Subject: CNC router for large panels

We are a small firm that builds machines to order, and we want a CNC gantry router machining centre in our range. The buyers make truck bodies, cold rooms and tanks from plastic sheet and foam sandwich panels. Today they rout on one machine and saw on another, and lose accuracy with each move. We expect to sell about 20 a year, each to a single customer. It is a middle-priced machine: cost matters, but so do long life and spare parts that anyone can buy.

Panels measure up to 2.5 x 5 m and 90 mm thick, and load the table with up to 250 kg/m2. In one clamping the machine must rout, drill and rebate them, and saw straight through them, lengthwise and across. They arrive bowed and have to be pressed flat on both sides of the cut. Our customers own ISO 7388-1 size 30 tool holders. At least six tools should change without help, and the spindle should reach 16,000 rpm. Both long axes should travel at 25 m/min. Under a side load of 1 kN the cutter should give no more than 0.1 mm.

One operator, 120 kg with his tools, has to stay close to the cut wherever it is, with the controls at hand and a rail at least 900 mm high at his back. Nobody may open the guard while a tool turns. Loss of power or air must not let anything heavy fall.

The space is 10 x 8 m and 4 m high, with all movement inside it, and the floor takes a machine of 11 t besides the panel. The hall is dry but dusty. It offers 380 V three-phase with 25 kW for the machine, air at 6 bar, and dust extraction through a 150 mm hose with slack enough to reach anywhere in that space. We supply the control cabinet and the vacuum pumps, which stand outside that space.

**Design reasoning**

**What the panel asks of the travels**

The saw sets the travels. To cut 5 mm below a 90 mm panel, its hood must come down beside the edge, which takes about 280 mm of run-out at each end. A 5 m cut therefore needs 5.56 m of travel, and a 2.5 m cut 3.06 m. I give the gantry 6,248 mm and the saddle 3,640 mm between stops. Limit switches take 40 mm off each end.

**What moves, and what moves it**

| Choice | Taken | Weighed | Why it loses |
|---|---|---|---|
| Long axis | gantry travels over a fixed table | table travels under a fixed gantry | 2 x 5 m plus run-out sweeps 10.6 m; the space is 10 m |
| Long drive | rack and pinion on each side | ball screw | a 63 mm screw over 6.5 m whirls near 200 rpm; 25 m/min at 20 mm lead needs 1,250 |
| Bed | welded steel tube | mineral casting | 8.6 x 3.2 x 0.3 m weighs about 20 t; the floor takes 11 |
| Sawing both ways | one saw that turns 90 degrees | two fixed saws | a second 155 kg saw adds 29% to the weight on the Z axis |

The operator rides on a platform fixed to the gantry, with the console in front of him.

**A bed that needs no long planer**

Three lines of 203 x 305 x 12.7 tube stand on fifteen legs. Cross tubes of 101.6 x 88.9 x 6.35 span 1,488 mm between them. At 250 kg/m2 and a mean pitch of 620 mm each carries 1.52 N/mm and sags 5qL^4/384EI = 0.17 mm.

The guide rails lie on the bed's sides, below table level, and the racks have their teeth down, away from chips. Machining an 8.4 m weldment flat makes little sense for 20 a year. Rails and racks lie instead on steel-filled epoxy, poured against a ground master set to 0.02 mm a metre. A welded ledge under each rail carries the gantry's weight.

**Beam and feed drives**

The beam is a box, 420 x 520 of 9.53 mm plate, on columns 3,685 mm apart. The saddle with all it carries weighs about 1,245 kg. At mid-span it bends the beam FL^3/48EI = 0.08 mm.

All three rack drives are alike: an 11.5 Nm servo, a 10:1 reducer and a 30-tooth pinion that moves 200 mm a turn. At 1,500 rpm that is 30 m/min. Each gives 11.5 x 10 x 0.93 / 0.0318 m = 3.4 kN.

- Gantry: 3.9 t at 1 m/s2 needs 3.9 kN; two drives give 6.7 kN. With saddle and operator at the left, that drive needs about 3.4 kN, rotor included, which is all of its rated force; its 28.7 Nm peak covers the short run-up.
- Saddle: 1.25 t needs 1.25 kN; one drive gives 3.4 kN.

At full speed the gantry carries 0.5 x 3,905 x 0.5^2 = 488 J into the end stops. With the saddle at one side that side's buffer meets (3,905 + 1,245) / 2 = 2,575 kg, or 0.5 x 2,575 x 0.5^2 = 322 J. What hangs out beyond the left buffer adds about 491 kg there: 1.58 x 120 for the operator, 1.08 x 131 for the platform, 0.06 x 1,245 for the saddle, 0.81 x 52 for the chiller and 1.06 x 41 for the console with its arm. That is 61 J more. A motor's rotor with the reducer's input, about 0.003 kg m2, adds 0.5 x 0.003 x 157^2 = 37 J. Together they make 420 J. A buffer 56 mm thick and 65 mm long would take only 275 J, so mine are 110 mm long and take 275 x 110 / 65 = 465 J each, in 76 mm. That is enough only while the motors don't push, as after a power cut. One that still drives at its rated 3.4 kN adds 3,400 x 0.076 = 258 J, more than the buffer has left, so the limit switch must have stopped it first.

**Spindle and saw on one slide**

Slide, spindle and saw weigh 535 kg, or 5.25 kN. Two 63 mm air cylinders carry 2 x 2,803 mm2 x 0.6 MPa = 3.4 kN. The ball screw takes the rest, and its servo can push 6.5 kN. If the air fails, the screw sees 5,250 x 0.010 / 2π = 8.4 Nm, and the brake holds 16 Nm.

The 400 mm blade reaches 125 mm below its motor. Its hood floats 110 mm and rides up the panel's edge on acetal ramps. Raised, the hood stays 101 mm above the tip of a router bit that ends 96 mm below the spindle's nose, so the parked saw clears a 90 mm panel. Routing right through 90 mm takes a longer bit, which leaves the saw more room still.

An eight-fork carousel slides 285 mm to bring a fork under the spindle. One fork stays empty for the tool in use.

**Pressing bowed panels**

A covered roller runs ahead of the spindle and another behind it, each about 0.7 m away. At 2 bar their 50 mm cylinders press with 0.33 to 0.39 kN an end, plus the roller's weight. Vacuum pods or the grooved table hold the panel down.

**What is made, and how**

| Pieces | Material | Process, and what it asks of the shape |
|---|---|---|
| Bed frame, platform, shelves | S235 tube | sawn square, welded |
| Columns, beam, saddle, saw carrier | S235 plate | cut plates, most of them flat, welded; seats milled after stress relief, with 6.35 mm stock |
| Thin covers, guard panels, console body | DC01 sheet | laser-cut and bent |
| Z slide plate | aluminium 6061 | routed, both sides faced |
| Table plates | phenolic laminate | routed grid, 50 mm pitch |
| Windows | polycarbonate | routed |
| Tool forks | acetal | milled; fingers must spring |
| Saw flanges | C45 | turned, faced true |
| Roller journals | S235 bar | turned |

None of these pieces needs a mould or a casting pattern. Rails, racks, ball screw, motors, reducers, spindle cartridge, cylinders, chains, bellows and chiller are bought.

**Lines that follow the moving bodies**

One chain of 160 mm radius feeds the gantry, two of 75 mm the saddle and one of 75 mm the slide. Power cables in them are at most 10 mm thick, so none bends tighter than 7.5 diameters. Dust from spindle and saw meets in a tee. Air-worked gates send the suction to the one that cuts.

**Building and servicing it**

Weld and level the bed, pour the seats, then fit rails and racks. Columns go on their guide blocks, and the beam on the columns. Saddle, slide, headstock, saw and carousel follow; guard, console and table fittings come last. Four screws free the saw hood's front for a blade change. Hand holes in the beam reach the rear roller cylinders. A pump oils the guide blocks of the three main axes.

**Check against the brief**

- Panel 2.5 x 5 m, 90 mm thick: met. Full-depth saw cuts reach 2.8 m from the locating pins and 5.61 m lengthwise.
- 250 kg/m2: met in the cross tubes, with 0.17 mm sag and 7 MPa against a yield of 235. How far the table plates sag across the 620 mm gaps, above all under pods, has to be worked out.
- Pressed flat on both sides: partly missed. With the panel against the pins, the front roller leaves 70 mm of the left edge free and the rear one 240 mm. Near either end of the panel only one roller is on it. Where a bow bears on the front roller's middle, its tube can bend 660 N x (3,430 mm)^3 / 48EI = 5.6 mm; both rollers need stiffer tubes, sized for the force that a bowed panel takes. Both stop 25 mm above the bare table, so thin sheet needs pods or a spoil board. The pins must move 260 mm inward, to where both rollers reach and their cylinders fit between the bed's tubes, and must sink below the table's top; the saw then still reaches 2.8 - 0.26 = 2.54 m. At the ends, pods must hold what a roller has pressed down first, which is to be tested.
- Size 30 holders, six tools: met, eight with the one in the spindle.
- 16,000 rpm: met by the motor, 18,000; not shown for the spindle cartridge and coupling, whose rated speeds must be settled with their makers.
- 25 m/min: met, 30 on both long axes.
- 0.1 mm under 1 kN: missed. I estimate 0.14 to 0.19 mm, still to be tested. The 72 mm cutter's rated cut is 9.5 Nm / 0.036 m = 264 N, which gives about 0.05 mm. All that lies between cutter and bed must together become up to 1.9 times as stiff; which parts to thicken has to be worked out, within the 11 t.
- Operator close to the cut: partly missed. He rides level with it along the bed, but across the beam it lies 1.5 to 4 m from the platform, and 0.26 m more once the pins move. Would the buyer accept a camera on the saddle, shown on the console? Controls at hand: met, on the console before him, with the emergency stop 1,057 mm above his floor. His 120 kg: not shown. If the front arm alone carries him at the outer edge, and the platform's own 131 kg or so, it sees (1,177 N x 1.9 m + 1,285 N x 1.51 m) / 56,900 mm3 = 73 MPa. The solid 38.1 mm post bolted to it is weaker: (1,177 N x 0.84 m + 1,285 N x 0.41 m) / 7,040 mm3 = 215 MPa at its bolt hole, too near the yield of 235. Either the post gets thicker, or a sum must show how far the other two posts relieve it. The floor's hollow 38.1 mm tubes, which bring it the load, are weaker still and need the same.
- Rail at his back: met. The rail stands 1,009 mm above the platform's floor on the outer side and at the rear. The front end is behind him when he faces the console; left open, it would let him step back off a moving gantry. A gate of two bars closes it, the upper one 943 mm above the floor. He stands in half a metre between gate and keyboard, where a leaf 0.78 m wide couldn't swing inward past him. So the bars lift, and fall shut by their weight. While they are up, a switch in their hinge opens the emergency stop's circuit.
- Guard stays shut: partly missed. A 500 N magnet lock holds the door until spindle and saw stand still, but a pull of about 600 N at the handle opens it; a door switch then stops the drives. A lock with a spring-driven bolt must replace the magnet, and a second one must hold the other lower corner, where the thin door could be twisted open. The guard ends 335 mm above a 90 mm panel on pods, and most of its door 430 mm above, so people must also be kept off the bed; that fence is not designed here. It must be, with gates that are locked while a tool turns or the gantry moves but let the operator out in an emergency, and strips must close the gap down to the panel.
- Nothing heavy falls: to be tested. The Z brake holds the slide, and check valves hold saw and rollers.
- 10 x 8 x 4 m: met, about 9.0 x 7.03 x 3.44, with the gantry's end buffers pressed in.
- 11 t: met by estimate, 9.5 t.
- 25 kW: met, as spindle and saw cut in turn. With the larger of them, 9 + 4 x 1.8 + 1.5 + 0.4 = 18.1 kW, which leaves room for losses.
- 150 mm extraction: met in size; the flow is to be tested.
- End buffers: met by estimate while the motors don't push, 465 J against 420 J; to be tested at full speed, and so is the limit switches' stop ahead of them. The 45 J between them allow about 0.36 t more on that side. If stiffening adds more, the buffers must grow again.
- Air at 6 bar: met; the saw, the heaviest lift, needs 1.52 kN and its 80 mm cylinder pulls 4,712 mm2 x 0.6 MPa = 2.83 kN.
- Long life in dust: to be tested, once the lives of rails, ball screw and spindle bearings are worked out. Spare parts: met for rails, racks, bearings, motors and cylinders, which are catalogue parts.
- Middle price: not costed.

I have not yet put the moved pins, the stiffening, the stiffer rollers, the bolt locks, the fence and the strips into the model that follows. They hold up its release, and so do the platform's post and floor tubes, and the buyer's answer on the camera.

design.py (build123d, millimetres) builds the pieces and their assembly, and ends with product, the parts list, where each made piece names the folder of its shop programs. Its other words: bodies: what moves as one, the first standing still; joins: how the copies of a body hold; joints: a tree, each at 0 in the pose drawn; stops: copies that meet at the end of a range; loops: pins that close a linkage; couples: gears, screws, belts and cables; cables: drawn only; order: each copy with the way it comes from, and how far; show: about six seconds of the product at work; slings: cloth or cord fast to two bodies; carries: the load of its use; yearly: how many are made in a year; spec: the ratings, loads, sizes and flows of such a product; drives: what moves each axis; tools: tool points with their payload; tolerances: datums, sizes and fits that matter, by piece. Part 1 of 8:

FILE: design.py
"""Moving-gantry CNC machining centre for panels: spindle, swivelling saw, tool carousel, hold-down rollers, riding platform."""

import math
from functools import cache

from build123d import *


# ---------------------------------------------------------------- stock
SKIN, THIN, SHEET = 1.52, 1.9, 3.04
P5, P6, P8, P10, P13, P16, P19, P25, P32 = 4.76, 6.35, 7.94, 9.53, 12.7, 15.88, 19.05, 25.4, 31.75  # plate
SMALL, SMALL_WALL = 38.1, 3.175  # square tube of railings and shelves
ARM, ARM_WALL = 101.6, 4.76  # square tube of arms and posts

X_RANGE = (-2259, 3989)
Y_RANGE = (-690, 2950)
Z_RANGE = (-490, 50)
OVERRUN, Z_OVERRUN = 40, 15  # the limit switches trip this far ahead of the stops
SAW_DROP, SAW_INDEX, HOOD_FLOAT, BRUSH_DROP = 230, 90, 110, 80
PIN_RANGE = (-25, 85)
LIFT = 250  # roller stroke
DOOR_SWING = 95

# ---------------------------------------------------------------- standard faces
G_QUARTER = 13.16  # ISO 228 pipe thread G1/4
PITCH = {3: 0.5, 4: 0.7, 5: 0.8, 6: 1, 8: 1.25, 10: 1.5, 12: 1.75, 16: 2, 20: 2.5, 24: 3, G_QUARTER: 1.337}  # ISO 261
CLEARANCE = {3: 3.4, 5: 5.5, 6: 6.6, 8: 9, 10: 11, 12: 13.5, 16: 17.5}  # ISO 273, medium
HEAD = {3: (5.5, 2.5), 5: (8.5, 4), 6: (10, 5), 8: (13, 6), 10: (16, 8), 12: (18, 10), 16: (24, 14)}  # ISO 4762: across, key
LOCK_NUT = {5: (8, 4.7, 6.2), 6: (10, 5.2, 7)}  # ISO 7040: flats, height of the hexagon, over all
SHOULDER = {10: (8, 13, 16, 7, 5), 20: (16, 22, 30, 14, 10)}  # ISO 7379: thread, its length, head, its height, key
COUNTERBORE = {6: 11, 8: 14, 10: 17.5}
SINK = 2.24  # ISO 10642 head, times d
RAIL = {35: (34, 29, 8, 80, 17), 30: (28, 26, 8, 80, 14), 25: (23, 22, 6, 60, 13)}  # ISO 12090 rails: width, height, screw, pitch, grip
BLOCK = {35: (100, 112, 48, 82, 62, 10), 30: (90, 98, 42, 72, 52, 10), 25: (70, 84, 36, 57, 45, 8)}  # flanged blocks: width, length, height, holes across, along, screw
MODULE, TEETH, HELIX = 2, 30, 19.53
PINION_R = MODULE * TEETH / math.cos(math.radians(HELIX)) / 2
RACK, RACK_HOLES, RACK_PITCH, RACK_DOWEL_PITCH = 24, 3, 125, 1000  # section, hole line above its middle, pitch of screws and of dowels
RATIO, SERVO_NM, SERVO_PEAK, SERVO_RPM, GEARING = 10, 11.5, 28.7, 1500, 0.93
SERVO, SERVO_PILOT, SERVO_CIRCLE, SERVO_SHAFT, SERVO_FLANGE = 130, 110, 145, 22, 12  # IEC 130 flange
SERVO_LONG, BRAKE_LONG, SHAFT_OUT = 193, 265, 53
REDUCER_CIRCLE, REDUCER_SHAFT, REDUCER_TOP = 130, 32, 165
HUB_D, HUB_Z, HUB_ROOM, ACCESS_D = 56, (132, 154), 2, 24  # the reducer's clamping hub, and the hole for its key
PINION_FACE = (-72, -40)  # from the outer face of the plate that carries the drive
MOTOR_PLATE, PLATE_SLOT = (200, 140), 11.5
LEAD_IN = 0.8  # chamfer at the mouth of a seat
SEAT_STOCK = P6  # milled off the plates that seat on guide blocks, on each other or under the Z servo
EDGE_BREAK = 0.25  # chamfer on the cut edges that a hand meets
HOSE, MAIN_HOSE = 101.6, 152.4
PANEL_HOLE = 22  # IEC 60947-5-1 operators
SENSOR_NOSE, SENSOR_GAP, CAM = 39, 2.3, (50.8, 25.4, 48)  # M12 inductive switch, 4 mm range; its cam
CLINCH_HOLE = 6.4  # M5 clinch nut
ROD_THREAD, ROD_PITCH, ROD_STUD, ROD_NUT, ROD_SPARE = 16, 1.5, 32, 8, 17  # ISO 4395 rod end M16x1.5, its lock nut, the thread left outside what it drives
BOSS_50, BOSS_63, PORT_IN = (40, 29), (45, 29), 17  # ISO 15552: the boss round the rod; ports from the end faces
LIFT_LONG, BALANCE_LONG, DROP_LONG = 106 + LIFT, 121 + 550, 54 + SAW_DROP  # ISO 15552 and ISO 21287 bodies
COLLAR, COLLAR_SLIT, COLLAR_PARKED = (40, 15), 1.6, 2  # clamping collar for a 20 shaft; its gap to a lift head
GAUGE_R, TAPER_LONG, HOLDER_R, HOLDER_FLANGE = 15.875, 47.8, 25, (3.2, 19.1)  # ISO 7388-1 size 30 holder; its flange, below the gauge line
V_AT, V_ROOT_R, V_LAND, V_SLOPE = 11.1, 22.15, 3.75, math.tan(math.radians(30))  # its 60 degree gripper groove

# ---------------------------------------------------------------- bed: x from its middle, y from the front cover, z from the floor
BED_LONG = 8600
MID = BED_LONG / 2
FRAME_END = 100
HALF = MID - FRAME_END  # long members are butt-welded over the middle legs
SIDE = 1590
MAIN_W, MAIN_H, MAIN_WALL = 203.2, 304.8, 12.7
FRAME_LOW = 140
FRAME_TOP = FRAME_LOW + MAIN_H
MAIN_X = SIDE - MAIN_W / 2
LEG_ROWS = (290, 2090, MID, BED_LONG - 2090, BED_LONG - 290)
FOOT_EAR = 180
TIE, TIE_TOP = 152.4, 343
TOP_W, TOP_H, TOP_WALL = 101.6, 88.9, 6.35
SEAT = FRAME_TOP + TOP_H
EDGE = 1570
DECK, DECK_W = 1200, 1578
PLATE_L, PLATE_ROWS = 1240, 5
TABLE_TOP = SEAT + P32
GRID, GROOVE, GROOVE_DEEP, GRID_COUNT = 50, 6.35, 5, (31, 23)
PORT, PORT_AT = 40, (0, -300)
PIPE, PIPE_X = 75, EDGE / 2
PIPE_Z = TIE_TOP + PIPE / 2
TABLE_HOLES, TABLE_INSET = (-600, 0, 600), 25
COVER_X, COVER_LOW, COVER_RETURN = 1650, 120, 98
COVER_RAIL = 63.5
GAUGE_AT, GAUGE_D = (-1325, 318), 130
COVER_BUTTONS = ((-1165, 412), (-1086, 412))
# The rail and rack seats of bed, beam and saddle are cast in steel-filled epoxy on the welded and painted
# pads, bared for it, against a ground master that is set by laser to 0.02 a metre, each with its shoulder
GROUT, GROUT_SHOULDER = 3.175, 4
PAD = P13 + GROUT
X_RAIL_Z, X_RACK_Z, X_PAD = 372, 300, (280, 407)
X_RAIL_LONG, X_RACK_LONG = 8320, 8000
LEDGE_TOP, LEDGE_H = -RAIL[35][0] / 2 - 2.5, 25.4  # from the rail's middle: the bar that carries the gantry's weight, welded along its lower edge
STOP_Z, STOP_H, STOP_LONG, STOP_OUT, STOP_LOW = 235, P25, 160, 88, 47
PIN_ROWS, PIN_Z = (1310, 2210, 3110, 4010), FRAME_TOP + TOP_H / 2
PIN_BODY, PIN_D, PIN_TIP = (-43, 98), 25, 128
HAND_VALVE_AT = (-545, DECK - 1 - SMALL / 2)
POD, POD_X, POD_ROWS = (140, 115, 125), (-1385, -635, 1335), (1295, 2195, 3135, 4025, 4825)
POD_PORT_Z, POD_NIPPLE, LIP_SQUEEZE, CORD_SQUEEZE = 30, 75, 0.5, 2
GASKET, GASKET_FREE = 3, 4.5  # under a table plate
PANEL_AT, PANEL_SIZE, PANEL_STEP = (-910, 2185), (1240, 2070, 45), 45
LINK, LINK_WALL, EAR = 45, 2, 4  # height and wall of a chain link, thickness of an end bracket
X_CHAIN_X, X_CHAIN_R, X_CHAIN_W, X_CHAIN_LOOP, X_CHAIN_RUNS = 2190, 160, 110, 3000, (2100, 1290)
TROUGH_Y, TROUGH_H = (1600, 6650), 50.8

# ---------------------------------------------------------------- gantry: y from the beam's face
GANTRY_Y = 4000
FOOT_IN = SIDE + PAD + BLOCK[35][2]
FOOT_OUT = FOOT_IN + P25
FOOT_LOW, SHELF_LOW = 150, 461
SHELF_TOP = SHELF_LOW + P19
FOOT_FRONT, FOOT_BACK = -1037, 450
FOOT_HEEL = (265, 262)  # the plate's rear corner is cut away to pass the far stop
X_BUFFER, X_BUFFER_STROKE = (56, 110), 76
LID_HOLES = ((1950, 300), (1916, 248), (1854, 266), (1832, 266))
BOX_X, MOTOR_BOX_X, MOTOR_BOX_Y = 2002, 2072, (-500, -40)
X_BLOCKS, X_DRIVE_Y = (-720, 100, 330), -270  # the last block stays on its rail through the buffer's stroke
OIL_SIDE, OIL_WAY_Y, OIL_WAY_D = 35, 412, 11  # a block's nipple, off the rail's middle; the oil line's way through the foot plate
X_PINION_Z = X_RACK_Z - RACK / 2 + MODULE - PINION_R
COLUMN_X, COLUMN_Y, COLUMN_KNEE, COLUMN_LEAN = (1690, 1995), (-220, 420), 600, 210
COLUMN_MID = sum(COLUMN_X) / 2
CAP_X, CAP_Y = (1530, 2090), (-10, 430)
GUSSET_Y = (12, 408)
TAP_ROOM = 26  # holes in the beam's floor, into which its pads are tapped after welding
WAY_D, WAY_Y, WAY_Z = 130, 210, 380  # cable way through ribs, shelf, column and beam
BEAM_END, BEAM_DEEP, BEAM_LOW, BEAM_TOP = 3075, 420, 1110, 1630
BEAM_PART = 2 * BEAM_END / 3  # three lengths of plate
CAP_TOP = BEAM_LOW - P25
CAP_LOW = CAP_TOP - P25
DIAPHRAGMS = (300, BEAM_PART / 2, COLUMN_X[0], COLUMN_X[1], 2550)
HAND_HOLES, HAND_HOLE, HAND_COVER = (-620, 620), (200, 300), (260, 360)  # in each length of the back wall
Y_PAD_W = 50.8
Y_RAILS, Y_RAIL_LONG = (1170, 1570), 5520
Y_RACK_Z, Y_RACK_X, Y_RACK_LONG = 1440, -970, 3750
BELLOWS_Z, BELLOWS_FACE, PLEATS, PLEAT_DEEP = (1080, 1680), -100, 81, 26
BELLOWS_HOLES, BELLOWS_THROAT = ((-45, 1094), (-30, 1660)), ((40, 1642), (-56, 1642), (-56, 1107), (-15, 1107))
LUG, LUG_X, BUFFER = (40, 48, 33), 52, 20  # stop lug: width, height, hole; off the ball screw; length of a buffer
Y_CHAIN_R, CHAIN_W = 75, 80
Y_CHAINS = ((-2140, 150, (1520, 390)), (885, 290, (385, 1785)))  # loop at x, y; fixed and moving run
TRAY_X, TRAY_Y, TRAY_Z, TRAY_POST = (-2830, 2230), (600, 900), (1945, 2230), 1930
STUB_Z, OUTLET_X = 1450, 2290
ARM_Y, ARM_END = -930, -1790
PLATFORM_X, PLATFORM_Y, PLATFORM_Z, MID_RAIL = (-3940, -BEAM_END - P10), (-930, 410), (130, 1180), 630
BAY = (PLATFORM_Y[1] - PLATFORM_Y[0] - SMALL) / 3
PLATFORM_IN = PLATFORM_X[1] - PLATFORM_X[0] - 2 * SMALL
POST_X = (PLATFORM_X[0] + SMALL / 2, PLATFORM_X[1] - SMALL / 2)
POST_Y = [PLATFORM_Y[0] + SMALL / 2 + k * BAY for k in range(4)]
RAIL_Z = (PLATFORM_Z[0] + SMALL / 2, MID_RAIL, PLATFORM_Z[1] - SMALL / 2)
HUNG_POSTS = (40, PLATFORM_Y[1] - SMALL / 2)
GATE_BARS, GATE_BAR_D = (660, 1100), 28  # heights of the bars across the platform's front end
RACK_X, RACK_SPAN, RACK_POST_Y, RACK_Y, RACK_LOW, STAY_Z = 2645, 610, 270, (-50, 550), 105, 830  # the shelves that hang from the beam
RACK_TOP = RACK_LOW + SMALL + SHEET
CHILLER = (460, 480, 800)
STAY = (RACK_SPAN - SMALL - CHILLER[0]) / 2 - 1
CONSOLE_X, CONSOLE_Y, CONSOLE_Z = (-3815, -3250), (-220, -110), (1130 + SHEET, 1578)
CONSOLE_ARM_Z, CONSOLE_ARM_TOP, CONSOLE_ARM_X, CONSOLE_PIVOT = 948, 1387, -BEAM_END - P10 - ARM, (-3500, -165)
CONSOLE_ARM_Y = -105 - ARM / 2
SCREEN_AT, SCREEN = (-3532, 1432), (485, 275)
KEYS_X, KEYS_Z = (-3730, -3667, -3604, -3322), 1228
ROLLER_Z, ROLLER_TUBE, ROLLER_D, JOURNAL = 878, 63.5, 76, 20
FRONT_ROLLER, REAR_ROLLER = (1715, -1200, 3040), (1440, 210, 2700)  # bearings at x, y; length of the cover
ROLLER_SHORT, JOURNAL_END, JOURNAL_COLLAR = 35, 22, (28, 12.7)  # from the bearing's middle
PLUG_D, PLUG_LONG = ROLLER_TUBE - 2 * P6 - 0.1, 30
PILLOW_H, PILLOW_HOLES, INSERT_END, SET_SCREW_X = 33.3, 95, 18.3, 13.8  # UCP204
GUIDES, GUIDE_D, BUSH_D, BUSH_LONG, BUSH_FLANGE = 70, 20, 25, 45, (31, 5)
BUSH_FIT, BUSH_BORE = BUSH_D + 0.07, GUIDE_D + 0.12  # pressed in; runs on the rod
LIFT_UP = ROLLER_Z - PILLOW_H - P16 - SHELF_TOP
REAR_LIFT_Z = ROLLER_Z + PILLOW_H + P16 + LIFT_UP - LIFT
BOARD, BOARD_HOLES, STANDOFF = (110, 80, 1.6), (100, 70), 10
WAY, ROW, SUPPLY, OUTPUTS, SENSORS = 5.08, 32, -42, -26, 17  # the board's terminals: pitch, line, first pins
VALVE_BANK = 136  # over the stations of an island
LID_WAY, SHELF_WAY, USB_WAY = (1790, 230), (1840, -990), (-3400, 1165)
AIR_WAY, COLUMN_WAY_Z, END_WAY, CONSOLE_WAY, RELEASE_WAY = (-630, 290), 640, (120, 1400), (CONSOLE_X[1] - 60, 1400), (-47, 1760)
SMALL_WAY_D, SHELF_WAY_D, SHEET_WAY_D, BUNDLE_WAY_D, RIB_WAY_D = 16, 30, 50, 90, 110

# ---------------------------------------------------------------- saddle and head: x from the saddle's middle
SADDLE_X = -1140
SADDLE_BACK = -PAD - BLOCK[35][2]
SADDLE_FACE = SADDLE_BACK - P25
GUARD_X, GUARD_Y, GUARD_Z = 1125, (-1040, -105), (1115, 1745)
CHEEK_X = GUARD_X - SHEET
BELLOWS_LONG = [BEAM_END - s * SADDLE_X - CHEEK_X - 2 * P8 for s in (-1, 1)]
WINDOW_X, WINDOW_Z, WINDOW_R, SIDE_WINDOW = (60, 1005), (1303, 1640), 45, (-935, -250, 1250, 1645)
NOTCH = (950, 1050, 1210)
HINGE_X, HINGE_Y, HINGE_Z, HANDLE_Z = 860, -975, GUARD_Z[1] + 8, 1240
STRUT_PINS, STRUT_FACE, STRUT_EYE = (1163, 1583), CHEEK_X - P25, 12  # gas springs
WING_Z, TOWER_X, TOWER_TOP, TOWER_STEP = (1112, 1630), (-600, 280), 2560, (-800, 1880)
Y_BLOCKS, Y_DRIVE_X = (-870, 260, 870), -960  # the middle pair backs the spindle's Z rail
Y_PINION_Z = Y_RACK_Z - RACK / 2 + MODULE - PINION_R
BRIDGE_TOP = BEAM_TOP + 2 * Y_CHAIN_R
RIB_X, RIB_BACK, RIB_TOP, RIB_R = (-580, 210), 380, 2700, 300
RIB_WAY, COVER_WAY, ROOF_WAY = (20, 1900), (-400, 2420), (-130, -420)  # cable ways
VENT_AT, VENT_D = (185, 2570), 130
RECEIVER_D, RECEIVER_Z, RECEIVER_AT, RECEIVER_FEET = 206, (1920, 2590), (RIB_X[1] - P13 - 115, 220), (2100, 2400)
HEAD_BOX, HEAD_BOX_AT, BOX_WALL, ENTRY, ENTRY_OUT = (340, 380, 150), (-210, 2270), 1.5, (290, 44), 105
Z_RAILS, Z_RAIL_MID, Z_RAIL_LONG, Z_BAR, Z_BLOCKS = (-560, 190), 1800, 1360, 50.8, (1690, 1900, 2280)  # the middle pair holds the slide just over the headstock
SLIDE_BACK = SADDLE_FACE - Z_BAR - BLOCK[30][2]
SLIDE_FACE = SLIDE_BACK - P32
SLIDE_X, SLIDE_Z, SLIDE_SINK = (-680, 310), (1230, 2400), 11
SLIDE_WINDOWS = ((-420, -140, 1520, 1820), (-420, -140, 2020, 2270))
SCREW_X, SCREW_HIGH, SCREW_D, SCREW_LEAD, SCREW_Z = -260, 48, 32, 10, (1340, 2400)  # BK25 and BF25 supports
SCREW_Y = SADDLE_FACE - SCREW_HIGH
NUT_Z, NUT_D, HOUSING_W, HOUSING_D = (1874, 1960), 50, 127, 82.55  # DIN 69051 nut
MOTOR_SEAT = TOWER_TOP + P25
BALANCE_X, BALANCE_LUG, BALANCE_LUG_DEEP = 115, (2320, 2370), 76.2
Z_CHAIN_X, Z_CHAIN_LOOP, Z_CHAIN_RUNS = -725, 2182, (382, 282)
Z_CHAIN_R = (SADDLE_FACE - SLIDE_FACE + P25) / 2
SPINDLE_X, SPINDLE_Y, NOSE_Z = 190, -500, 1130
STOCK_W, STOCK_FRONT, STOCK_Z = 220, -610, (1230, 1830)  # headstock
FACED = 1  # taken off the headstock's three seats after welding
STOCK_PLATE, STOCK_BACK = P25 - FACED, SLIDE_FACE - P19 + FACED - SPINDLE_Y
CARTRIDGE_D, CARTRIDGE_FLANGE, SPINDLE_PILOT, SPINDLE_SHAFT = 120, 16, 150, 28
SPINDLE_MOTOR, SPINDLE_MOTOR_TOP = 200, 2268
HOOD_Z = STOCK_Z[0] - CARTRIDGE_FLANGE
BRUSH_TOP, BRUSH_R, LOBE_AT, LOBE_R, BRUSH_SPIGOT = HOOD_Z - 10, 80, (-30, -180), 60, 85  # the lobe leans away from the carousel's next tool
SLIDER, SLIDER_PLATE, SLIDER_RODS = (112, 48, 60 + BRUSH_DROP), 12, 39  # guided cylinder, bore 32
SLIDER_Y, SLIDER_Z = STOCK_BACK - SLIDER[1] / 2, BRUSH_TOP + SLIDER_PLATE + 10
SAW_X, SAW_Y, SAW_Z, BLADE_D, BLADE_Y, BLADE_T = -280, -545, 1345, 400, -115, 3.2  # blade
SAW_MOTOR, ARBOR, TABLE_Z = 150, 30, 1735
SAW_SEAT = SAW_Z + SAW_MOTOR / 2
SAW_HOOD, SAW_HOOD_Y, SAW_HOOD_Z, HOOD_PINS = 300, (-160, -88), (1135, 1570), 120
SKID_FLAT, RAMP, SKID_W, SKID_PROUD = 74, 27, 24, 4  # the hood rides up the work's edge on these ramps
RAMP_TOP = SAW_HOOD_Z[0] + (SAW_HOOD - SKID_FLAT) * math.tan(math.radians(RAMP))
FLANGE_D, FLANGE_HUB, FLANGE_T, FLANGE_RIM, FLANGE_RELIEF = 120, 80, 14, 5, (96, 0.5)
DRIVE_PIN, DRIVE_PIN_SEAT, DRIVE_CIRCLE = 10, 9.97, 60  # the blade's pin holes 2/10/60; the pins are pressed in
HOOD_BUSH, HOOD_BUSH_AXIS = (54, 41, 96), 21  # SCS20LUU ball bush blocks
HOOD_POST_D, HOOD_POSTS = 15.875, ((-270, 1300), (-135, 1545), (135, 1545), (270, 1300))
ROTARY_BACK = 112
# Both ends of the saw's hose point to the left, so that it lies in one wide bow at every index
STUB_D, STUB_WALL, STUB_LONG, NECK_LONG, MITRE = 60.325, 1.6, 70, 36, 45  # for 60 mm dust hose; lengths along the axis
ELBOW_TURN, HOOD_STUB, STUB_DIP, HOOD_PORT = 195, (-190, 1290), 35, (50, 26)  # the port is a slot: width, centres
HOOD_BUSHES = [(-HOOD_PINS, SAW_HOOD_Y[1] + HOOD_BUSH_AXIS), (HOOD_PINS, SAW_HOOD_Y[1] + HOOD_BUSH_AXIS)]
DROP_RAILS, DROP_RAIL_MID, DROP_RAIL_LONG, DROP_BLOCKS = 190, 1800, 600, (1815, 2030)
CARRIER_BACK = SLIDE_FACE - BLOCK[25][2]
CARRIER_X, CARRIER_FRONT, CARRIER_Z, CARRIER_R = (-650, -40), -712, (1745, 1865), 100
COVER_SIDES, COVER_FRONT, COVER_Z = (-645, 80), -600, (2050, 2627)
DROP_AT, DROP_Z, DAMPER_AT, DAMPER_Z = (-150, -655), 2090, (-590, -640), 2270
DROP_VALVE_AT = (-55, 2350)
FLOATING_JOINT, COVER_RIBS, COVER_RIB_DEEP = 70, 50, 70
STAND_X, STAND_Y, STAND_Z = (-480, -20), (-850, -520), (2890, 2976)
STAND_BARS = ((COVER_FRONT + 30, COVER_Z[1] + SMALL / 2), (-480, 2850))
TEE_X, TEE_Y, TEE_D, TEE_HALF, RISER, RISER_TILT = -220, -770, 160, 250, 190, 35
TEE_Z = STAND_Z[1] + TEE_D / 2
BEND_R, BEND_ANGLE, BEND_STUB = 130, 55, 55
GATE_ANGLE, GATE_UP, GATE_STEM, FLAP_D = 10, 83, 8, 138  # flap and stem
HOSE_RIB, CUFF, HOSE_JOINT = 24, 45, (2232, 2275)
SPIGOT_X, SPIGOT_Z = -475, (1745, 1920)
SPIGOT_Y = CARRIER_FRONT - HOSE / 2
CAROUSEL_X, CAROUSEL_R, PLACES, FORK_TOP = 690, 215, 8, 1074
FORK_T, FORK_ROOT, FORK_W, FORK_TIP = 22.225, 175, 64, 18
FORK_PLAY, FORK_THROAT, FORK_FLARE = 0.05, 43.5, (8, 21)  # the flare's start and angle
RIB_RUN = (P8 / 2 - V_LAND / 2 + FORK_PLAY) / V_SLOPE
FORK_GAUGE = FORK_TOP - P8 / 2 + V_AT
SHUTTLE = CAROUSEL_X - CAROUSEL_R - SPINDLE_X
SHUTTLE_X, SHUTTLE_Z, STANDOFF_X = 610, 1415, 825


# ---------------------------------------------------------------- features
CUT = Mode.SUBTRACT
WAYS = {"+X": (1, 0, 0), "-X": (-1, 0, 0), "+Y": (0, 1, 0), "-Y": (0, -1, 0), "+Z": (0, 0, 1), "-Z": (0, 0, -1)}
BOTH = (-1, 1)


def at(x=0, y=0, z=0, up="+Z", along=None):
    """A place whose z points `up` and whose x points `along`."""
    return Location(Plane((x, y, z), WAYS[along or ("+Y" if up[1] == "X" else "+X")], WAYS[up]))


def point(axis, a, u, v):
    return {"X": (a, u, v), "Y": (u, a, v), "Z": (u, v, a)}[axis]


def grid(us, vs):
    return [(u, v) for u in us for v in vs]


def four(du, dv, u=0, v=0):
    return grid((u - du / 2, u + du / 2), (v - dv / 2, v + dv / 2))


def polar(r, angle, u=0, v=0):
    return u + r * math.cos(math.radians(angle)), v + r * math.sin(math.radians(angle))


def bolt_circle(d, count, first=45, u=0, v=0):
    return [polar(d / 2, first + 360 * k / count, u, v) for k in range(count)]


def row(long, pitch, mid=0):
    """Evenly spaced holes along a length, half a pitch in from its ends."""
    count = int(long / pitch + 1e-6)
    return [mid + pitch * (k - (count - 1) / 2) for k in range(count)]


def outline(*corners):
    """A sketch through corners (u, v) or (u, v, radius)."""
    with BuildSketch() as sketch:
        Polygon(*[c[:2] for c in corners], align=None)
        for u, v, radius in (c for c in corners if len(c) > 2 and c[2]):
            fillet(sketch.vertices().sort_by_distance((u, v, 0))[0], radius)
    return sketch.sketch


def rect(u0, u1, v0, v1, r=0):
    (u0, u1), (v0, v1) = sorted((u0, u1)), sorted((v0, v1))
    return outline((u0, v0, r), (u1, v0, r), (u1, v1, r), (u0, v1, r))


def centred(w, h, r=0, u=0, v=0):
    return rect(u - w / 2, u + w / 2, v - h / 2, v + h / 2, r)


def cut_corners(w, h, c):
    w, h = w / 2, h / 2
    return outline((w, c - h), (w, h - c), (w - c, h), (c - w, h), (-w, h - c), (-w, c - h), (c - w, -h), (w - c, -h))


def slot(a, b, width):
    with BuildSketch() as sketch:
        SlotCenterPoint(((a[0] + b[0]) / 2, (a[1] + b[1]) / 2), b, width)
    return sketch.sketch


def folded(points, t, r=None):
    """Section of a bent sheet: the points run along one face, and the metal lies to their left."""
    ways = [(Vector(b[:2]) - Vector(a[:2])).normalized() for a, b in zip(points, points[1:])]
    near, far = [], []
    for p, a, b in zip(points, [ways[0], *ways], [*ways, ways[-1]]):
        inner, turn = p[2] if len(p) > 2 else r or t, a.cross(b).Z
        shift = Vector(-a.Y - b.Y, a.X + b.X) * t / (1 + a.dot(b))
        radii = (0, 0) if abs(turn) < 1e-9 else (inner + t, inner) if turn > 0 else (inner, inner + t)
        near.append((p[0], p[1], radii[0]))
        far.append((p[0] + shift.X, p[1] + shift.Y, radii[1]))
    return outline(*near, *far[::-1])


def prism(axis, a, b, sketch, mode=Mode.ADD):
    """Extrudes a sketch along X (drawn in y, z), Y (x, z) or Z (x, y) from a to b."""
    a, b = sorted((a, b))
    plane = {"X": Plane.YZ.offset(a), "Y": Plane.XZ.offset(-a), "Z": Plane.XY.offset(a)}[axis]
    extrude(plane * sketch, b - a, dir=WAYS["+" + axis], mode=mode)


def block(x0, x1, y0, y1, z0, z1, mode=Mode.ADD):
    with Locations(((x0 + x1) / 2, (y0 + y1) / 2, (z0 + z1) / 2)):
        Box(abs(x1 - x0), abs(y1 - y0), abs(z1 - z0), mode=mode)


def rounds(axis, a, b, d, spots=((0, 0),), mode=Mode.ADD):
    with Locations(*[at(*point(axis, (a + b) / 2, u, v), "+" + axis) for u, v in spots]):
        Cylinder(d / 2, abs(b - a), mode=mode)


def holes(axis, a, b, d, spots=((0, 0),)):
    rounds(axis, a, b, d, spots, CUT)


def bore_seat(d, mouth, far, spot=(0, 0)):
    """A bore along Z, with a lead-in at its mouth."""
    holes("Z", mouth, far, d, [spot])
    with Locations(at(*spot, mouth, "+Z" if mouth > far else "-Z")):
        Cone(d / 2, d / 2 + LEAD_IN, LEAD_IN, align=(Align.CENTER, Align.CENTER, Align.MAX), mode=CUT)


def box_tube(axis, a, b, w, h, wall, u=0, v=0):
    prism(axis, a, b, centred(w, h, 2 * wall, u, v))
    prism(axis, a, b, centred(w - 2 * wall, h - 2 * wall, wall, u, v), CUT)


def round_tube(axis, a, b, d, wall, u=0, v=0):
    rounds(axis, a, b, d, [(u, v)])
    holes(axis, a, b, d - 2 * wall, [(u, v)])


def turned(*profile, mode=Mode.ADD):
    """Revolves a profile of (radius, z) about Z."""
    revolve(Plane.XZ * outline(*profile), Axis.Z, mode=mode)


def hexagon(z0, z1, flats, mode=Mode.ADD):
    prism("Z", z0, z1, outline(*bolt_circle(flats / math.cos(math.pi / 6), 6, 0)), mode)


def break_edges(part, size, seam=None):
    """Chamfers the cut edges of a piece, but for its round holes and a weld seam at x = `seam`. Size 0 leaves the blank as it is cut."""
    if size:
        sides = {}
        for face in part.faces():
            for edge in face.edges():
                sides.setdefault(edge, []).append(face)
        sharp = [edge for edge, faces in sides.items() if not edge.is_closed and faces[0].normal_at(edge @ 0.5).get_angle(faces[-1].normal_at(edge @ 0.5)) > 30]
        chamfer([edge for edge in sharp if round((edge @ 0.5).X, 3) != seam], size)


class Screws(list):
    """The places of one set of screws. Their heads look `way` and bear at `face`; they pass `grip` before the thread takes them."""

    def __init__(self, d, way, face, grip, spots):
        super().__init__(at(*point(way[1], face, u, v), way) for u, v in spots)
        self.d, self.grip = d, grip

    def within(self, frame):
        """The same screws, as the piece that carries `frame` sees them."""
        moved = Screws(self.d, "+Z", 0, self.grip, [])
        moved.extend(frame * place for place in self)
        return moved


def nuts(screws, washer=0):
    """The places of the nuts at the far side of what the screws pass."""
    return [place * Pos(0, 0, -screws.grip - washer) * Rot(180, 0, 0) for place in screws]


def bores(screws, d, start, end):
    with Locations(*[place * Pos(0, 0, -(start + end) / 2) for place in screws]):
        Cylinder(d / 2, end - start, mode=CUT)


def clear(*sets):
    for screws in sets:
        bores(screws, CLEARANCE[screws.d], 0, screws.grip)


def counterbore(screws, deep):
    clear(screws)
    bores(screws, COUNTERBORE[screws.d], -deep, 0)


def countersink(screws):
    clear(screws)
    with Locations(*screws):
        Cone(screws.d / 2, SINK * screws.d / 2, (SINK - 1) * screws.d / 2, align=(Align.CENTER, Align.CENTER, Align.MAX), mode=CUT)


def tap(deep, *sets):
    for screws in sets:
        bores(screws, screws.d, screws.grip, screws.grip + deep)


def tap_blind(deep, *sets):
    """A thread, and under it three pitches of the tapping drill with its point."""
    for screws in sets:
        core, end = round(screws.d - PITCH[screws.d] + 0.01, 1), screws.grip + deep + 3 * PITCH[screws.d]
        tap(deep, screws)
        bores(screws, core, screws.grip, end)
        with Locations(*[place * Pos(0, 0, -end) for place in screws]):
            Cone(0, core / 2, 0.3 * core, align=(Align.CENTER, Align.CENTER, Align.MAX), mode=CUT)


def ream(deep, *sets):
    """Dowel holes, from the face that the dowels are driven in at."""
    for dowels in sets:
        bores(dowels, dowels.d, 0, deep)


def driven(dowels, long):
    """The places of dowels that are driven in flush."""
    return on(dowels, [Pos(0, 0, -long)])


def threads(deep, *sets):
    return [{"male": False, "d": s.d, "pitch": PITCH[s.d], "from": tuple((p * Pos(0, 0, -s.grip)).position), "to": tuple((p * Pos(0, 0, -s.grip - deep)).position)} for s in sets for p in s]


def thread(male, d, z0, z1, pitch=None, u=0, v=0, axis="Z"):
    return [{"male": male, "d": d, "pitch": pitch or PITCH[d], "from": point(axis, z0, u, v), "to": point(axis, z1, u, v)}]


def on(frames, places):
    return [frame * place for frame in frames for place in places]


def across(axis, mid):
    """Carries a piece that is symmetric about `mid` on that axis over to the other side of x = 0."""
    return {"X": Pos(-2 * mid, 0, 0), "Y": Pos(0, 2 * mid, 0) * Rot(0, 0, 180), "Z": Pos(0, 0, 2 * mid) * Rot(0, 180, 0)}[axis]


def pair(axis, mid, frame=None):
    return [(frame or GANTRY) * across(axis, mid), frame or GANTRY]


def mirrored(places):
    """Screws of the right side, and their twins on the left."""
    twins = [Location(Plane(*[(-v.X, v.Y, v.Z) for v in (p.position, p.x_axis.direction, p.z_axis.direction)])) for p in places]
    return [GANTRY * p for p in twins + list(places)]


# ---------------------------------------------------------------- frames of links and units
BED = Location()
FAR_END = Pos(0, BED_LONG, 0) * Rot(0, 0, 180)
GANTRY = Pos(0, GANTRY_Y, 0)
SADDLE = GANTRY * Pos(SADDLE_X, 0, 0)
SPINDLE = SADDLE * Pos(SPINDLE_X, SPINDLE_Y, 0)
SAW = SADDLE * Pos(SAW_X, SAW_Y, 0)
CAROUSEL = SADDLE * Pos(CAROUSEL_X, SPINDLE_Y, 0)
TRAY_PART = (TRAY_X[1] - TRAY_X[0]) / 2
TRAY_SIDES = [GANTRY * Pos(x, sum(TRAY_Y) / 2, 0) * Rot(0, 0, turn) for x in row(2 * TRAY_PART, TRAY_PART, sum(TRAY_X) / 2) for turn in (0, 180)]
TABLE_PLATES = [Pos(s * EDGE / 2, y, SEAT) for s in BOTH for y in row(PLATE_ROWS * PLATE_L, PLATE_L, MID)]
DECKS = on((BED, FAR_END), [Pos(s * EDGE / 2, 0, SEAT) for s in BOTH])
PORT_ROWS = [y + PORT_AT[1] for y in row(PLATE_ROWS * PLATE_L, PLATE_L, MID)]
CROSS_ROWS = [y for near in (FRAME_END + TOP_W / 2, DECK / 2 + 50) for y in (near, BED_LONG - near)] + row(PLATE_ROWS * PLATE_L, PLATE_L, MID + TOP_W)
PIPE_CLIPS = [Pos(s * PIPE_X, y, TIE_TOP) for s in BOTH for y in (LEG_ROWS[1], LEG_ROWS[4])]
VALVE_X = (POD_X[0] + 220, POD_X[2] - 210)
VALVE_SPOTS = grid(VALVE_X, POD_ROWS) + [(60, POD_ROWS[0])]
X_RAILS = [at(s * (SIDE + PAD), MID, X_RAIL_Z, way, along) for s, way, along in ((-1, "-X", "-Y"), (1, "+X", "+Y"))]
X_RACKS = [rail * Pos(0, X_RACK_Z - X_RAIL_Z, 0) for rail in X_RAILS]
STOP_Y = (GANTRY_Y + FOOT_FRONT + X_RANGE[0] - X_BUFFER_STROKE, GANTRY_Y + FOOT_HEEL[0] + X_RANGE[1] + X_BUFFER_STROKE)
X_LUG_Y = (FOOT_FRONT + X_BUFFER[1] - X_BUFFER_STROKE, FOOT_HEEL[0] - X_BUFFER[1] + X_BUFFER_STROKE)
X_LUGS = [GANTRY * at(s * FOOT_IN, y, STOP_Z, way, along) for s, along in ((-1, "+X"), (1, "-X")) for y, way in zip(X_LUG_Y, ("-Y", "+Y"))]
ON_X_LUG = Pos(X_BUFFER[0] / 2 + 1, 0, 0)
STOPS = [at(s * SIDE, y, STOP_Z, way, along) for s, way in ((-1, "-X"), (1, "+X")) for y, along in zip(STOP_Y, ("-Y", "+Y"))]
PINS = [at(-EDGE, y, PIN_Z, "-X", "-Y") for y in (*PIN_ROWS, *(BED_LONG - y for y in PIN_ROWS))]
X_CHAIN = at(X_CHAIN_X, X_CHAIN_LOOP, P6, "+Z", "+Y")
TROUGH = at(X_CHAIN_X, 0, 0, "+Z", "+Y")
X_CARRIAGE = [at(SIDE + PAD, y, X_RAIL_Z, "+X") for y in X_BLOCKS]
X_DRIVE = at(FOOT_OUT, X_DRIVE_Y, X_PINION_Z, "+X")
Y_DRIVE = at(Y_DRIVE_X, SADDLE_FACE, Y_PINION_Z, "-Y")
DRIVES = [GANTRY * at(-FOOT_OUT, X_DRIVE_Y, X_PINION_Z, "-X", "-Y"), GANTRY * X_DRIVE, SADDLE * Y_DRIVE]
Y_RAIL_FRAMES = [GANTRY * at(SADDLE_X + sum(Y_RANGE) / 2, -PAD, z, "-Y") for z in Y_RAILS]
Y_RACK_FRAME = GANTRY * at(Y_RACK_X, -PAD, Y_RACK_Z, "-Y")
Y_STOP_X = [SADDLE_X + end + s * (Y_BLOCKS[-1] + BLOCK[35][1] / 2 + BUFFER) for s, end in zip(BOTH, Y_RANGE)]
Y_LUGS = [GANTRY * at(x, 0, z + 36, way, "-Y") for z in Y_RAILS for x, way in zip(Y_STOP_X, ("+X", "-X"))]
Z_LUGS = [SADDLE * at(SCREW_X + s * LUG_X, SADDLE_FACE, z, way, "-Y") for s in BOTH for z, way in ((NUT_Z[0] + Z_RANGE[0] - BUFFER, "+Z"), (NUT_Z[1] + Z_RANGE[1] + BUFFER, "-Z"))]
X_SENSOR, Y_SENSOR, CAM_IN = (-600, 190), (1040, 1290), OVERRUN - CAM[0] / 2
X_CAMS = [at(SIDE, GANTRY_Y + X_SENSOR[0] + end - s * CAM_IN, X_SENSOR[1], "+X") for s, end in zip(BOTH, X_RANGE)]
Y_CAMS = [GANTRY * at(SADDLE_X + Y_SENSOR[0] + end - s * CAM_IN, 0, Y_SENSOR[1], "-Y") for s, end in zip(BOTH, Y_RANGE)]
Z_SENSOR_LUGS = [SADDLE * at(SCREW_X + BALANCE_X + Z_BAR / 2 + SENSOR_GAP + SENSOR_NOSE, SADDLE_FACE, z + end - s * Z_OVERRUN, "+X", "-Y") for s, z, end in zip(BOTH, BALANCE_LUG, Z_RANGE)]
DOOR_SENSOR_LUG = SADDLE * at(CHEEK_X, GUARD_Y[0] + SHEET + SENSOR_GAP + SENSOR_NOSE, 1670, "+Y", "-X")
DOOR_LOCK = (50, 30)  # it holds the door's lower corner, farthest from the hinges
DOOR_LOCK_LUG = SADDLE * at(-CHEEK_X, GUARD_Y[0] + SHEET + DOOR_LOCK[1], GUARD_Z[0] + DOOR_LOCK[0] / 2, "-Y", "+X")
ON_LUG = Pos(LUG[2], 0, 0)
STRUTS = [SADDLE * Pos(s * (STRUT_FACE - STRUT_EYE / 2), HINGE_Y, STRUT_PINS[0]) for s in BOTH]
STRUT_SEATS = [[SADDLE * at(s * STRUT_FACE, HINGE_Y, z, way, "+Y") for s, way in ((-1, "+X"), (1, "-X"))] for z in STRUT_PINS]
CHAIN_WAYS = [(x + s * (runs[0] + 130), y) for (x, y, runs), s in zip(Y_CHAINS, (1, -1))]
EARTHS = [Pos(1720, LEG_ROWS[3], P10), GANTRY * at(FOOT_OUT, -770, 185, "+X"), SADDLE * at(-250, SADDLE_BACK, 1960, "+Y"), SADDLE * at(SCREW_X, SLIDE_FACE, 2330, "-Y")]  # bed, gantry, saddle, slide
Y_CHAIN_FRAMES = [at(x, y, BEAM_TOP, "+Z", along) for (x, y, _), along in zip(Y_CHAINS, ("+X", "-X"))]
Z_CHAIN = at(Z_CHAIN_X, SADDLE_FACE, Z_CHAIN_LOOP, "-Y", "-Z")
Z_RAIL_FRAMES = [at(x, SADDLE_FACE - Z_BAR, Z_RAIL_MID, "-Y", "+Z") for x in Z_RAILS]
DROP_RAIL_FRAMES = [at(SAW_X + s * DROP_RAILS, SLIDE_FACE, DROP_RAIL_MID, "-Y", "+Z") for s in BOTH]
Z_SERVO = at(SCREW_X, SCREW_Y, MOTOR_SEAT, "+Z", "-X") * Rot(0, 0, 180)
BALANCERS = [at(SCREW_X + s * BALANCE_X, SCREW_Y, MOTOR_SEAT, "-Z", along) for s, along in ((-1, "+X"), (1, "-X"))]
DROP_CYLINDER = at(*DROP_AT, DROP_Z, "-Z")
FRONT_LIFTS = [GANTRY * at(s * FRONT_ROLLER[0], FRONT_ROLLER[1], SHELF_TOP) for s in BOTH]
REAR_LIFTS = [GANTRY * at(s * REAR_ROLLER[0], REAR_ROLLER[1], REAR_LIFT_Z, "-Z") for s in BOTH]
LIFT_HEADS = on(FRONT_LIFTS, [Pos(0, 0, LIFT_UP)]) + on(REAR_LIFTS, [Pos(0, 0, LIFT_UP - LIFT)])
ROLLERS = [GANTRY * Pos(0, y, ROLLER_Z) for _, y, _ in (FRONT_ROLLER, REAR_ROLLER)]
INSERTS = [[ROLLERS[k] * Rot(0, 0, turn) * Pos(x, 0, 0) * Rot(180 * k, 0, 0) for turn in (180, 0)] for k, (x, _, _) in enumerate((FRONT_ROLLER, REAR_ROLLER))]
SHELVES = [GANTRY * Pos(s * RACK_X, 0, 0) for s in BOTH]
RUNNERS = on(SHELVES, [Pos(s * RACK_SPAN / 2, RACK_Y[0], RACK_LOW + SMALL / 2) for s in BOTH])
KEYS = [GANTRY * at(x, CONSOLE_Y[0], KEYS_Z, "-Y") for x in KEYS_X]
SCREW = SADDLE * Pos(SCREW_X, SCREW_Y, 0)
FOOT_BOARD, FOOT_VALVES = at(FOOT_OUT, -900, 380, "+X"), at(FOOT_OUT, -900, 250, "+X")
HEAD_VALVES, HEAD_BOX_FRAME = at(-400, SADDLE_BACK, 2000, "+Y"), at(HEAD_BOX_AT[0], SADDLE_BACK, HEAD_BOX_AT[1], "+Y")
HEAD_TERMINALS, *HEAD_BOARDS = (at(x, SADDLE_BACK + BOX_WALL, z, "+Y") for x, z in ((-250, 2390), (-295, 2230), (-125, 2230)))
DUMP_AT, PRESS_AT = (-600, 270), (-590, 400)  # dump valve and roller regulator in the left foot
DUMP, PRESS = (GANTRY * at(-FOOT_OUT, *spot, "-X", "-Y") for spot in (DUMP_AT, PRESS_AT))
HAND_COVERS = [GANTRY * at(x + u, BEAM_DEEP, (BEAM_LOW + BEAM_TOP) / 2, "+Y") for x in (-BEAM_PART, 0, BEAM_PART) for u in HAND_HOLES]
PODS = [Pos(x, y, TABLE_TOP) * Rot(0, 0, 180 * (x > 0)) for x, y in grid(POD_X, POD_ROWS)]
ZONES = [Pos(s * PIPE_X, y, PIPE_Z) for s in BOTH for y in PORT_ROWS]
HOOD_GUIDES = [SAW * Pos(*spot, SAW_SEAT + P13) for spot in HOOD_BUSHES]
REAR_COLLARS = on(LIFT_HEADS[2:], [Pos(0, s * GUIDES, -LIFT_UP - 45) for s in BOTH])
FRONT_COLLARS = on(LIFT_HEADS[:2], [Pos(0, s * GUIDES, -COLLAR[1] - COLLAR_PARKED) for s in BOTH])
HOOD_COLLARS = on(HOOD_GUIDES, [Pos(0, 0, HOOD_BUSH[2] + HOOD_FLOAT)])
LEFT_BOARD, LEFT_VALVES = at(-FOOT_OUT, -900, 380, "-X", "-Y"), at(-FOOT_OUT, -900, 250, "-X", "-Y")
GROMMETS = [GANTRY * at(s * LID_WAY[0], FOOT_FRONT - SHEET, LID_WAY[1], "-Y") for s in BOTH] + [GANTRY * at(USB_WAY[0], CONSOLE_Y[0], USB_WAY[1], "-Y")]
GROMMETS += [GANTRY * at(-BOX_X - SHEET, *AIR_WAY, "-X"), SPINDLE * at(RELEASE_WAY[0], STOCK_FRONT - SPINDLE_Y - SHEET, RELEASE_WAY[1], "-Y")]
BOARDS = [GANTRY * LEFT_BOARD, *on([SADDLE], HEAD_BOARDS)]
ISLANDS = [GANTRY * LEFT_VALVES, SADDLE * HEAD_VALVES]
BENDS = [SADDLE * at(TEE_X + s * TEE_HALF, TEE_Y, TEE_Z, "+Z", along) for s, along in ((-1, "-X"), (1, "+X"))]
BEND_END = polar(BEND_R, 90 - BEND_ANGLE, 0, -BEND_R)
BEND_MOUTH = Pos(BEND_END[0], 0, BEND_END[1]) * Rot(0, 90 + BEND_ANGLE, 0)
MOUTHS = [SADDLE.inverse() * bend * BEND_MOUTH for bend in BENDS]
HOSE_STARTS = [[tuple((mouth * Pos(0, 0, s)).position) for s in (BEND_STUB - CUFF + 5, 125)] for mouth in MOUTHS]
HOOD_AT, JOINT_AT = (SPINDLE_X + LOBE_AT[0], SPINDLE_Y + LOBE_AT[1]), (SPINDLE_X, SPINDLE_Y + LOBE_AT[1])
HOSE_WAYS = (
    [HOSE_STARTS[0][0], (*HOSE_STARTS[0][1], 110), (-630, TEE_Y, 2330, 500), (SPIGOT_X, SPIGOT_Y, 2040, 180), (SPIGOT_X, SPIGOT_Y, SPIGOT_Z[1] - CUFF + 5)],
    [HOSE_STARTS[1][0], (*HOSE_STARTS[1][1], 150), (410, TEE_Y, 2410, 80), (*JOINT_AT, 2390, 70), (*JOINT_AT, HOSE_JOINT[1])],
    [(*JOINT_AT, HOSE_JOINT[0]), (*JOINT_AT, 1700, 400), (*HOOD_AT, 1450, 400), (*HOOD_AT, BRUSH_TOP + BRUSH_SPIGOT - CUFF + 5)],
)

CLIPS = on([SADDLE], on([*(mouth * Pos(0, 0, BEND_STUB) for mouth in MOUTHS), Pos(SPIGOT_X, SPIGOT_Y, SPIGOT_Z[1]), Pos(*HOOD_AT, BRUSH_TOP + BRUSH_SPIGOT)], [Pos(0, 0, 5 - CUFF)]))
JOINT_CLIPS = [SADDLE * at(*JOINT_AT, HOSE_JOINT[1]), SADDLE * at(*JOINT_AT, HOSE_JOINT[0], "-Z", "-X")]
ELBOW = SADDLE * Pos(SPIGOT_X, SPIGOT_Y, SPIGOT_Z[0] - SHEET - NECK_LONG) * Rot(0, 0, ELBOW_TURN)
STUBS = [ELBOW * at(up="+X", along="+Z"), SAW * at(HOOD_STUB[0], SAW_HOOD_Y[1], HOOD_STUB[1], "+Y", "-X") * Rot(0, 0, -STUB_DIP) * Rot(0, MITRE, 0)]
ARBOR_FRAME = SAW * at(0, BLADE_Y, SAW_Z, "-Y")
GATE = Pos(0, 0, -BEND_R) * Rot(0, GATE_ANGLE, 0) * Pos(0, 0, BEND_R + GATE_UP)
FLAPS = [bend * GATE * Rot(0, 0, turn) for bend, turn in zip(BENDS, (0, 90))]
FORKS = [Rot(0, 0, 360 * k / PLACES) for k in range(PLACES)]
HINGES = [SADDLE * Pos(s * HINGE_X, HINGE_Y, HINGE_Z) for s in BOTH]
WINDOW_MID, WINDOW_SIZE = sum(WINDOW_X) / 2, (WINDOW_X[1] - WINDOW_X[0], WINDOW_Z[1] - WINDOW_Z[0])
PANES = [at(s * WINDOW_MID, GUARD_Y[0] + SHEET, sum(WINDOW_Z) / 2, "+Y") for s in BOTH]


# ---------------------------------------------------------------- screwed joints; those under covers
def rail_screws(size, long):
    return Screws(RAIL[size][2], "+Z", RAIL[size][4], RAIL[size][4], [(u, 0) for u in row(long, RAIL[size][3])])


def rack_screws(long):
    return Screws(6, "+Z", 17, 17, [(u, RACK_HOLES) for u in row(long, RACK_PITCH)])


def rack_dowels(long):
    return Screws(5, "+Z", RACK, RACK, [(u, RACK_HOLES) for u in row(long, RACK_DOWEL_PITCH)])


def block_screws(size, grip):
    return Screws(BLOCK[size][5], "+Z", BLOCK[size][2] + grip, grip, four(BLOCK[size][4], BLOCK[size][3]))


def chain_ends(frame, runs, r):
    """The places of a chain's fixed and moving bracket."""
    return [frame * Pos(runs[end] - 20, 0, 2 * r * end) for end in (0, 1)]


def bracket_screws(width):
    return Screws(6, "+Z", EAR, EAR, [(0, s * (width / 2 + 15)) for s in BOTH])


def cylinder_screws(square, grip, d=8):
    return Screws(d, "+Z", grip, grip, four(square, square))


X_RAIL_SCREWS, Y_RAIL_SCREWS = rail_screws(35, X_RAIL_LONG), rail_screws(35, Y_RAIL_LONG)
Z_RAIL_SCREWS, DROP_RAIL_SCREWS = rail_screws(30, Z_RAIL_LONG), rail_screws(25, DROP_RAIL_LONG)
X_RACK_SCREWS, Y_RACK_SCREWS = rack_screws(X_RACK_LONG), rack_screws(Y_RACK_LONG)
X_RACK_DOWELS, Y_RACK_DOWELS = rack_dowels(X_RACK_LONG), rack_dowels(Y_RACK_LONG)
BLOCK_SCREWS, Z_BLOCK_SCREWS, DROP_BLOCK_SCREWS = block_screws(35, P25), block_screws(30, P32 - SLIDE_SINK), block_screws(25, P19)
Y_CARRIAGE = [at(x, -PAD, z, "-Y") for z in Y_RAILS for x in Y_BLOCKS]
Z_CARRIAGE = on(Z_RAIL_FRAMES, [Pos(z - Z_RAIL_MID, 0, 0) for z in Z_BLOCKS])
DROP_CARRIAGE = on(DROP_RAIL_FRAMES, [Pos(z - DROP_RAIL_MID, 0, 0) for z in DROP_BLOCKS])
TABLE_SCREWS = Screws(6, "+Z", P32, P32, grid(TABLE_HOLES, [s * (PLATE_L / 2 - TABLE_INSET) for s in BOTH]))
STRIP_SCREWS = Screws(6, "+Z", P32, P32, grid(TABLE_HOLES, [DECK - TABLE_INSET]))
DECK_SCREWS = Screws(6, "+Z", P6, P6 + SHEET, grid(TABLE_HOLES, [FRAME_END - COVER_RAIL / 2]))
STOP_SCREWS = Screws(10, "+Z", P13 + 18, 18, [(u, 0) for u in (88, 136)])
STOP_DOWEL = Screws(12, "+Z", STOP_LOW, STOP_LOW - P13, [(112, 0)])
PIN_SCREWS = Screws(6, "+Z", 10, 10, [(s * 42, 0) for s in BOTH])
CLIP_SCREWS = Screws(6, "+Z", 4, 4, [(s * 56, 0) for s in BOTH])
EARTH_SCREW = Screws(6, "+Z", 1, 1, [(0, 0)])
HAND_VALVE_SCREWS = Screws(6, "+Z", 4, 4, [(s * 46, 0) for s in BOTH])
GAUGE_SCREWS = Screws(5, "-Y", -4, 4 + SHEET, bolt_circle(114, 3, 90, *GAUGE_AT))
X_CHAIN_ENDS, Z_CHAIN_ENDS = chain_ends(X_CHAIN, X_CHAIN_RUNS, X_CHAIN_R), chain_ends(Z_CHAIN, Z_CHAIN_RUNS, Z_CHAIN_R)
Y_CHAIN_ENDS = list(zip(*[chain_ends(frame, runs, Y_CHAIN_R) for frame, (_, _, runs) in zip(Y_CHAIN_FRAMES, Y_CHAINS)]))
X_CHAIN_SCREWS = [bracket_screws(X_CHAIN_W).within(end) for end in X_CHAIN_ENDS]
Y_CHAIN_SCREWS = [[bracket_screws(CHAIN_W).within(end) for end in ends] for ends in Y_CHAIN_ENDS]
Z_CHAIN_SCREWS = [bracket_screws(CHAIN_W).within(end) for end in Z_CHAIN_ENDS]
INLET_AT = (1900, LEG_ROWS[3])
INLET_SCREWS = Screws(6, "+Z", P10 + 4, 4, [(INLET_AT[0] + s * 122, INLET_AT[1]) for s in BOTH])
REDUCER_SCREWS = Screws(8, "-Z", 8.5, P16 - 8.5, bolt_circle(REDUCER_CIRCLE, 4))
SERVO_SCREWS = Screws(8, "+Z", SERVO_FLANGE, SERVO_FLANGE, bolt_circle(SERVO_CIRCLE, 4))
HUB_SCREW_AT = (-18, sum(HUB_Z) / 2)
HUB_SCREW = Screws(6, "+Y", 9, 9 + COLLAR_SLIT / 2, [HUB_SCREW_AT])
ACCESS = at(HUB_SCREW_AT[0], SERVO / 2, HUB_SCREW_AT[1], "+Y")
PLATE_SCREWS = Screws(10, "+Z", P16 + 2, P16 + 2, four(168, 90))
PINION_SCREW = Screws(10, "-Z", PINION_FACE[0] - 4, 4 + 1, [(0, 0)])
JACK_Y = -MOTOR_PLATE[1] / 2 - 8
JACK_SCREW = Screws(8, "-Y", -MOTOR_PLATE[1] / 2 - 25, 25 - 8 - P13, [(0, 9)])
CAP_BOLTS = Screws(16, "-Z", CAP_LOW, P25, grid((1600, 2045), (75, 165, 255, 345)))
CAP_DOWELS = Screws(12, "-Z", CAP_LOW, P25, grid((1600, 2045), [WAY_Y]))
HAND_SCREWS = Screws(6, "+Z", SHEET, SHEET, grid((-115, 115), (-130, 0, 130)))
BOX_SCREWS = Screws(6, "+X", BOX_X + SHEET, SHEET, grid((FOOT_FRONT + P13 / 2,), (200, 420)))
BOX_FLANGE_SCREWS = Screws(6, "-Y", MOTOR_BOX_Y[0] - P13 - SHEET, SHEET, grid((BOX_X + 22,), (200, 330)))
MOTOR_BOX_SCREWS = Screws(6, "+X", MOTOR_BOX_X + SHEET, SHEET, grid((MOTOR_BOX_Y[0] - P13 / 2, MOTOR_BOX_Y[1] + P13 / 2), (200, 420)))
LID_SCREWS = Screws(6, "-Y", FOOT_FRONT - SHEET, SHEET, grid((1790, 1955), (172, 440)))
PUMP_AT, REGULATOR_AT = (20, 840), (2054, 400)
